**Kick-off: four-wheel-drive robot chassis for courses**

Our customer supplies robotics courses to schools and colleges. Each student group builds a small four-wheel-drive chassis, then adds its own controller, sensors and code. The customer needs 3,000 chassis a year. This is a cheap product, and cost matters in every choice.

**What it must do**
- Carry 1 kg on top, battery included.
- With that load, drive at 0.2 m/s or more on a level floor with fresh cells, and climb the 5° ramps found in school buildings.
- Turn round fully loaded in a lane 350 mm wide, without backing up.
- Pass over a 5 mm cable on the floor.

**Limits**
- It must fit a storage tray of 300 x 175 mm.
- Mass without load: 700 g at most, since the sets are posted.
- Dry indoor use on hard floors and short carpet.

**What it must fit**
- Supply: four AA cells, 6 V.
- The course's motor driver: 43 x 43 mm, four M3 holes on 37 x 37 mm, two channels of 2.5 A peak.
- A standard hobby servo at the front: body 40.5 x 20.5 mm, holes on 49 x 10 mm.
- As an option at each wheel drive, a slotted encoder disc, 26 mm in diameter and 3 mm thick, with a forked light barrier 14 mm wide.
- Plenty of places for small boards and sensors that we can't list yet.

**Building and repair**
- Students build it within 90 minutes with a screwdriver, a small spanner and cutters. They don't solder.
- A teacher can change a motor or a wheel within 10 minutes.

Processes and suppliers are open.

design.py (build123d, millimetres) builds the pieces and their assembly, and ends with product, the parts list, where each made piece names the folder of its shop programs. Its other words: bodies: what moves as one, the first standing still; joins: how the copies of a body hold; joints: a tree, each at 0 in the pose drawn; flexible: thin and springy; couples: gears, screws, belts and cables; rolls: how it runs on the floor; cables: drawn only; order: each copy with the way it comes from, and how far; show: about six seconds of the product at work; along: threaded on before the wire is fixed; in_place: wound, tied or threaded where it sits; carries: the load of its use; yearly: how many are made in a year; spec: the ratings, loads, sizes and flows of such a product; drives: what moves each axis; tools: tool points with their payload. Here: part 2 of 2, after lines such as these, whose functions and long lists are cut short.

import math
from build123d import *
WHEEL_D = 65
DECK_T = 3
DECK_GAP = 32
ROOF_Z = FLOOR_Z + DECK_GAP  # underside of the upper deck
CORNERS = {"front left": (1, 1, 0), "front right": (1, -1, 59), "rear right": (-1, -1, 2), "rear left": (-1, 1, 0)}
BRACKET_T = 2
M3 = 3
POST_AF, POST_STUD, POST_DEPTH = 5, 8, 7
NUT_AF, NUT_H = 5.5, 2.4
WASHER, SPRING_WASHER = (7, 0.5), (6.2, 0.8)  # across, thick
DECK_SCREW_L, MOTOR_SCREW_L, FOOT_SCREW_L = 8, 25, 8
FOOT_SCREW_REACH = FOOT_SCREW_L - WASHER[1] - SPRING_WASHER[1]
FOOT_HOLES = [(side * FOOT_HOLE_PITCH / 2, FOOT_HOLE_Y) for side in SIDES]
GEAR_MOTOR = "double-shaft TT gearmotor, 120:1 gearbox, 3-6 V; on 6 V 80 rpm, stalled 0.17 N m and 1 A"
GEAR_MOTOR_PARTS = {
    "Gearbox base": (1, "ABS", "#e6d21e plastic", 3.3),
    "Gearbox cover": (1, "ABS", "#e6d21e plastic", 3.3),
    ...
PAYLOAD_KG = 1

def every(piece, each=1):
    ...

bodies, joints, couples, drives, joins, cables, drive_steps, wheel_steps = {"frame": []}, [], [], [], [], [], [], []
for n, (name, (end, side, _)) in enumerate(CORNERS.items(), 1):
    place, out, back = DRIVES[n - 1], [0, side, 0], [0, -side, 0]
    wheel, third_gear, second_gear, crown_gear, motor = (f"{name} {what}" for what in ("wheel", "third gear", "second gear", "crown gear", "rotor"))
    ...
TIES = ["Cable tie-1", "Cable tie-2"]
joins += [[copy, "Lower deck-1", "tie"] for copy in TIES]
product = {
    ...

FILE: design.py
    "pieces": {
        "Lower deck": {"folder": "lower_deck", "material": "acrylic", "finish": "#1c1d20 plastic"},
        "Upper deck": {"folder": "upper_deck", "material": "acrylic", "finish": "#1c1d20 plastic"},
        "Bracket": {"folder": "bracket", "material": "steel DC01", "finish": "zinc steel",
                    "threads": [{"male": False, "d": M3, "pitch": 0.5, "from": [x, y, 0], "to": [x, y, BRACKET_T]} for x, y in FOOT_HOLES]},
        "Rim": {"folder": "rim", "material": "ABS", "finish": "#e8d800 plastic"},
        "Tyre": {"folder": "tyre", "material": "rubber NR", "finish": "black rubber"},
        "Standoff": {"bought": f"male-female hexagon standoff M3 x {DECK_GAP} + {POST_STUD}, {POST_AF} across flats, brass", "material": "brass", "finish": "brass", "grams": 5.9,
                     "threads": [{"male": True, "d": M3, "pitch": 0.5, "from": [0, 0, 0], "to": [0, 0, -POST_STUD]},
                                 {"male": False, "d": M3, "pitch": 0.5, "from": [0, 0, DECK_GAP], "to": [0, 0, DECK_GAP - POST_DEPTH]}]},
        "Deck screw": {"bought": f"ISO7045 M3x{DECK_SCREW_L}", "finish": "zinc steel"},
        "Motor screw": {"bought": f"ISO7045 M3x{MOTOR_SCREW_L}", "finish": "zinc steel"},
        "Foot screw": {"bought": f"pan head SEMS screw M3 x {FOOT_SCREW_L} with captive spring and plain washers", "material": "steel", "finish": "zinc steel", "grams": 1.1,
                       "threads": [{"male": True, "d": M3, "pitch": 0.5, "from": [0, 0, 0], "to": [0, 0, -FOOT_SCREW_REACH]}]},
        "Standoff nut": {"bought": "ISO10511 M3", "finish": "zinc steel"},
        "Motor nut": {"bought": "hexagon nut M3 with captive conical spring washer", "material": "steel", "finish": "zinc steel", "grams": 0.5,
                      "threads": [{"male": False, "d": M3, "pitch": 0.5, "from": [0, 0, SPRING_WASHER[1]], "to": [0, 0, SPRING_WASHER[1] + NUT_H]}]},
        "Cable tie": {"bought": "black nylon cable tie, 2.5 wide, closed and trimmed", "material": "PA6", "finish": "black plastic", "grams": 0.2, "flexible": True},
        "Motor plug": {"bought": "JST XH plug, 2 poles, 3 A, crimped on its leads", "material": "PA6", "finish": "white plastic", "grams": 0.3},
        **{piece: {"bought": GEAR_MOTOR, "material": material, "finish": finish, "grams": grams} for piece, (_, material, finish, grams) in GEAR_MOTOR_PARTS.items()},
    },
    "bodies": bodies,
    "joins": joins,
    "joints": joints,
    "couples": couples,
    "drives": drives,
    "rolls": {"along": [1, 0, 0], "wheels": [[f"{name} wheel", f"Tyre-{n}"] for n, name in enumerate(CORNERS, 1)]},
    "tools": [{"on": "Upper deck-1", "at": [0, 0, ROOF_Z + DECK_T], "payload_kg": PAYLOAD_KG}],
    "carries": [{"on": ["Upper deck-1"], "newtons": 10 * PAYLOAD_KG}],
    # The chassis is sold bare: driver, controller, switch, fuse and battery are the user's.
    # One rail, 6 V (four AA cells; it runs from 3 V): a motor takes 0.16 A idle, 0.19 A on the level, 0.36 A at its rated torque,
    # 0.45 A in a loaded turn and 1 A stalled, so 4 A peak in all, and 2 A from each side's H-bridge.
    # Each motor has a red and a black 26 AWG lead (2 A), soldered to its tags, and a keyed 3 A plug; all four are wired alike.
    # With red on plus the left wheels both turn one way and the right wheels the other: each side is one channel, red to red.
    # 170 of each pair is free beyond its tie: it reaches a driver on the lower deck, or through the middle window one on the upper deck.
    # There is no brake, encoder, sensor or fan; a 5 A in-line switch in the user's battery lead cuts all four drives.
    "cables": cables,
    "order": [
        {"put": ["Lower deck-1"]},
        *drive_steps,
        {"put": every("Motor plug"), "from": [0, 0, 1], "travel": 35},
        {"put": TIES, "in_place": "tied"},
        {"put": every("Standoff"), "from": [0, 0, 1], "travel": 12},
        {"put": every("Standoff nut"), "from": [0, 0, -1], "travel": 10},
        {"put": ["Upper deck-1"], "from": [0, 0, 1], "travel": 15},
        {"put": every("Deck screw"), "from": [0, 0, 1], "travel": 12},
        *wheel_steps,
    ],
    "show": [
        {"move": {"roll": 250}, "seconds": 1.8},
        {"move": {"roll": -200}, "seconds": 2.8},
        {"move": {"roll": 0}, "seconds": 1.4},
    ],
    "spec": {"size": [270, 150, WHEEL_D], "volts": 6, "grams": 520},
}
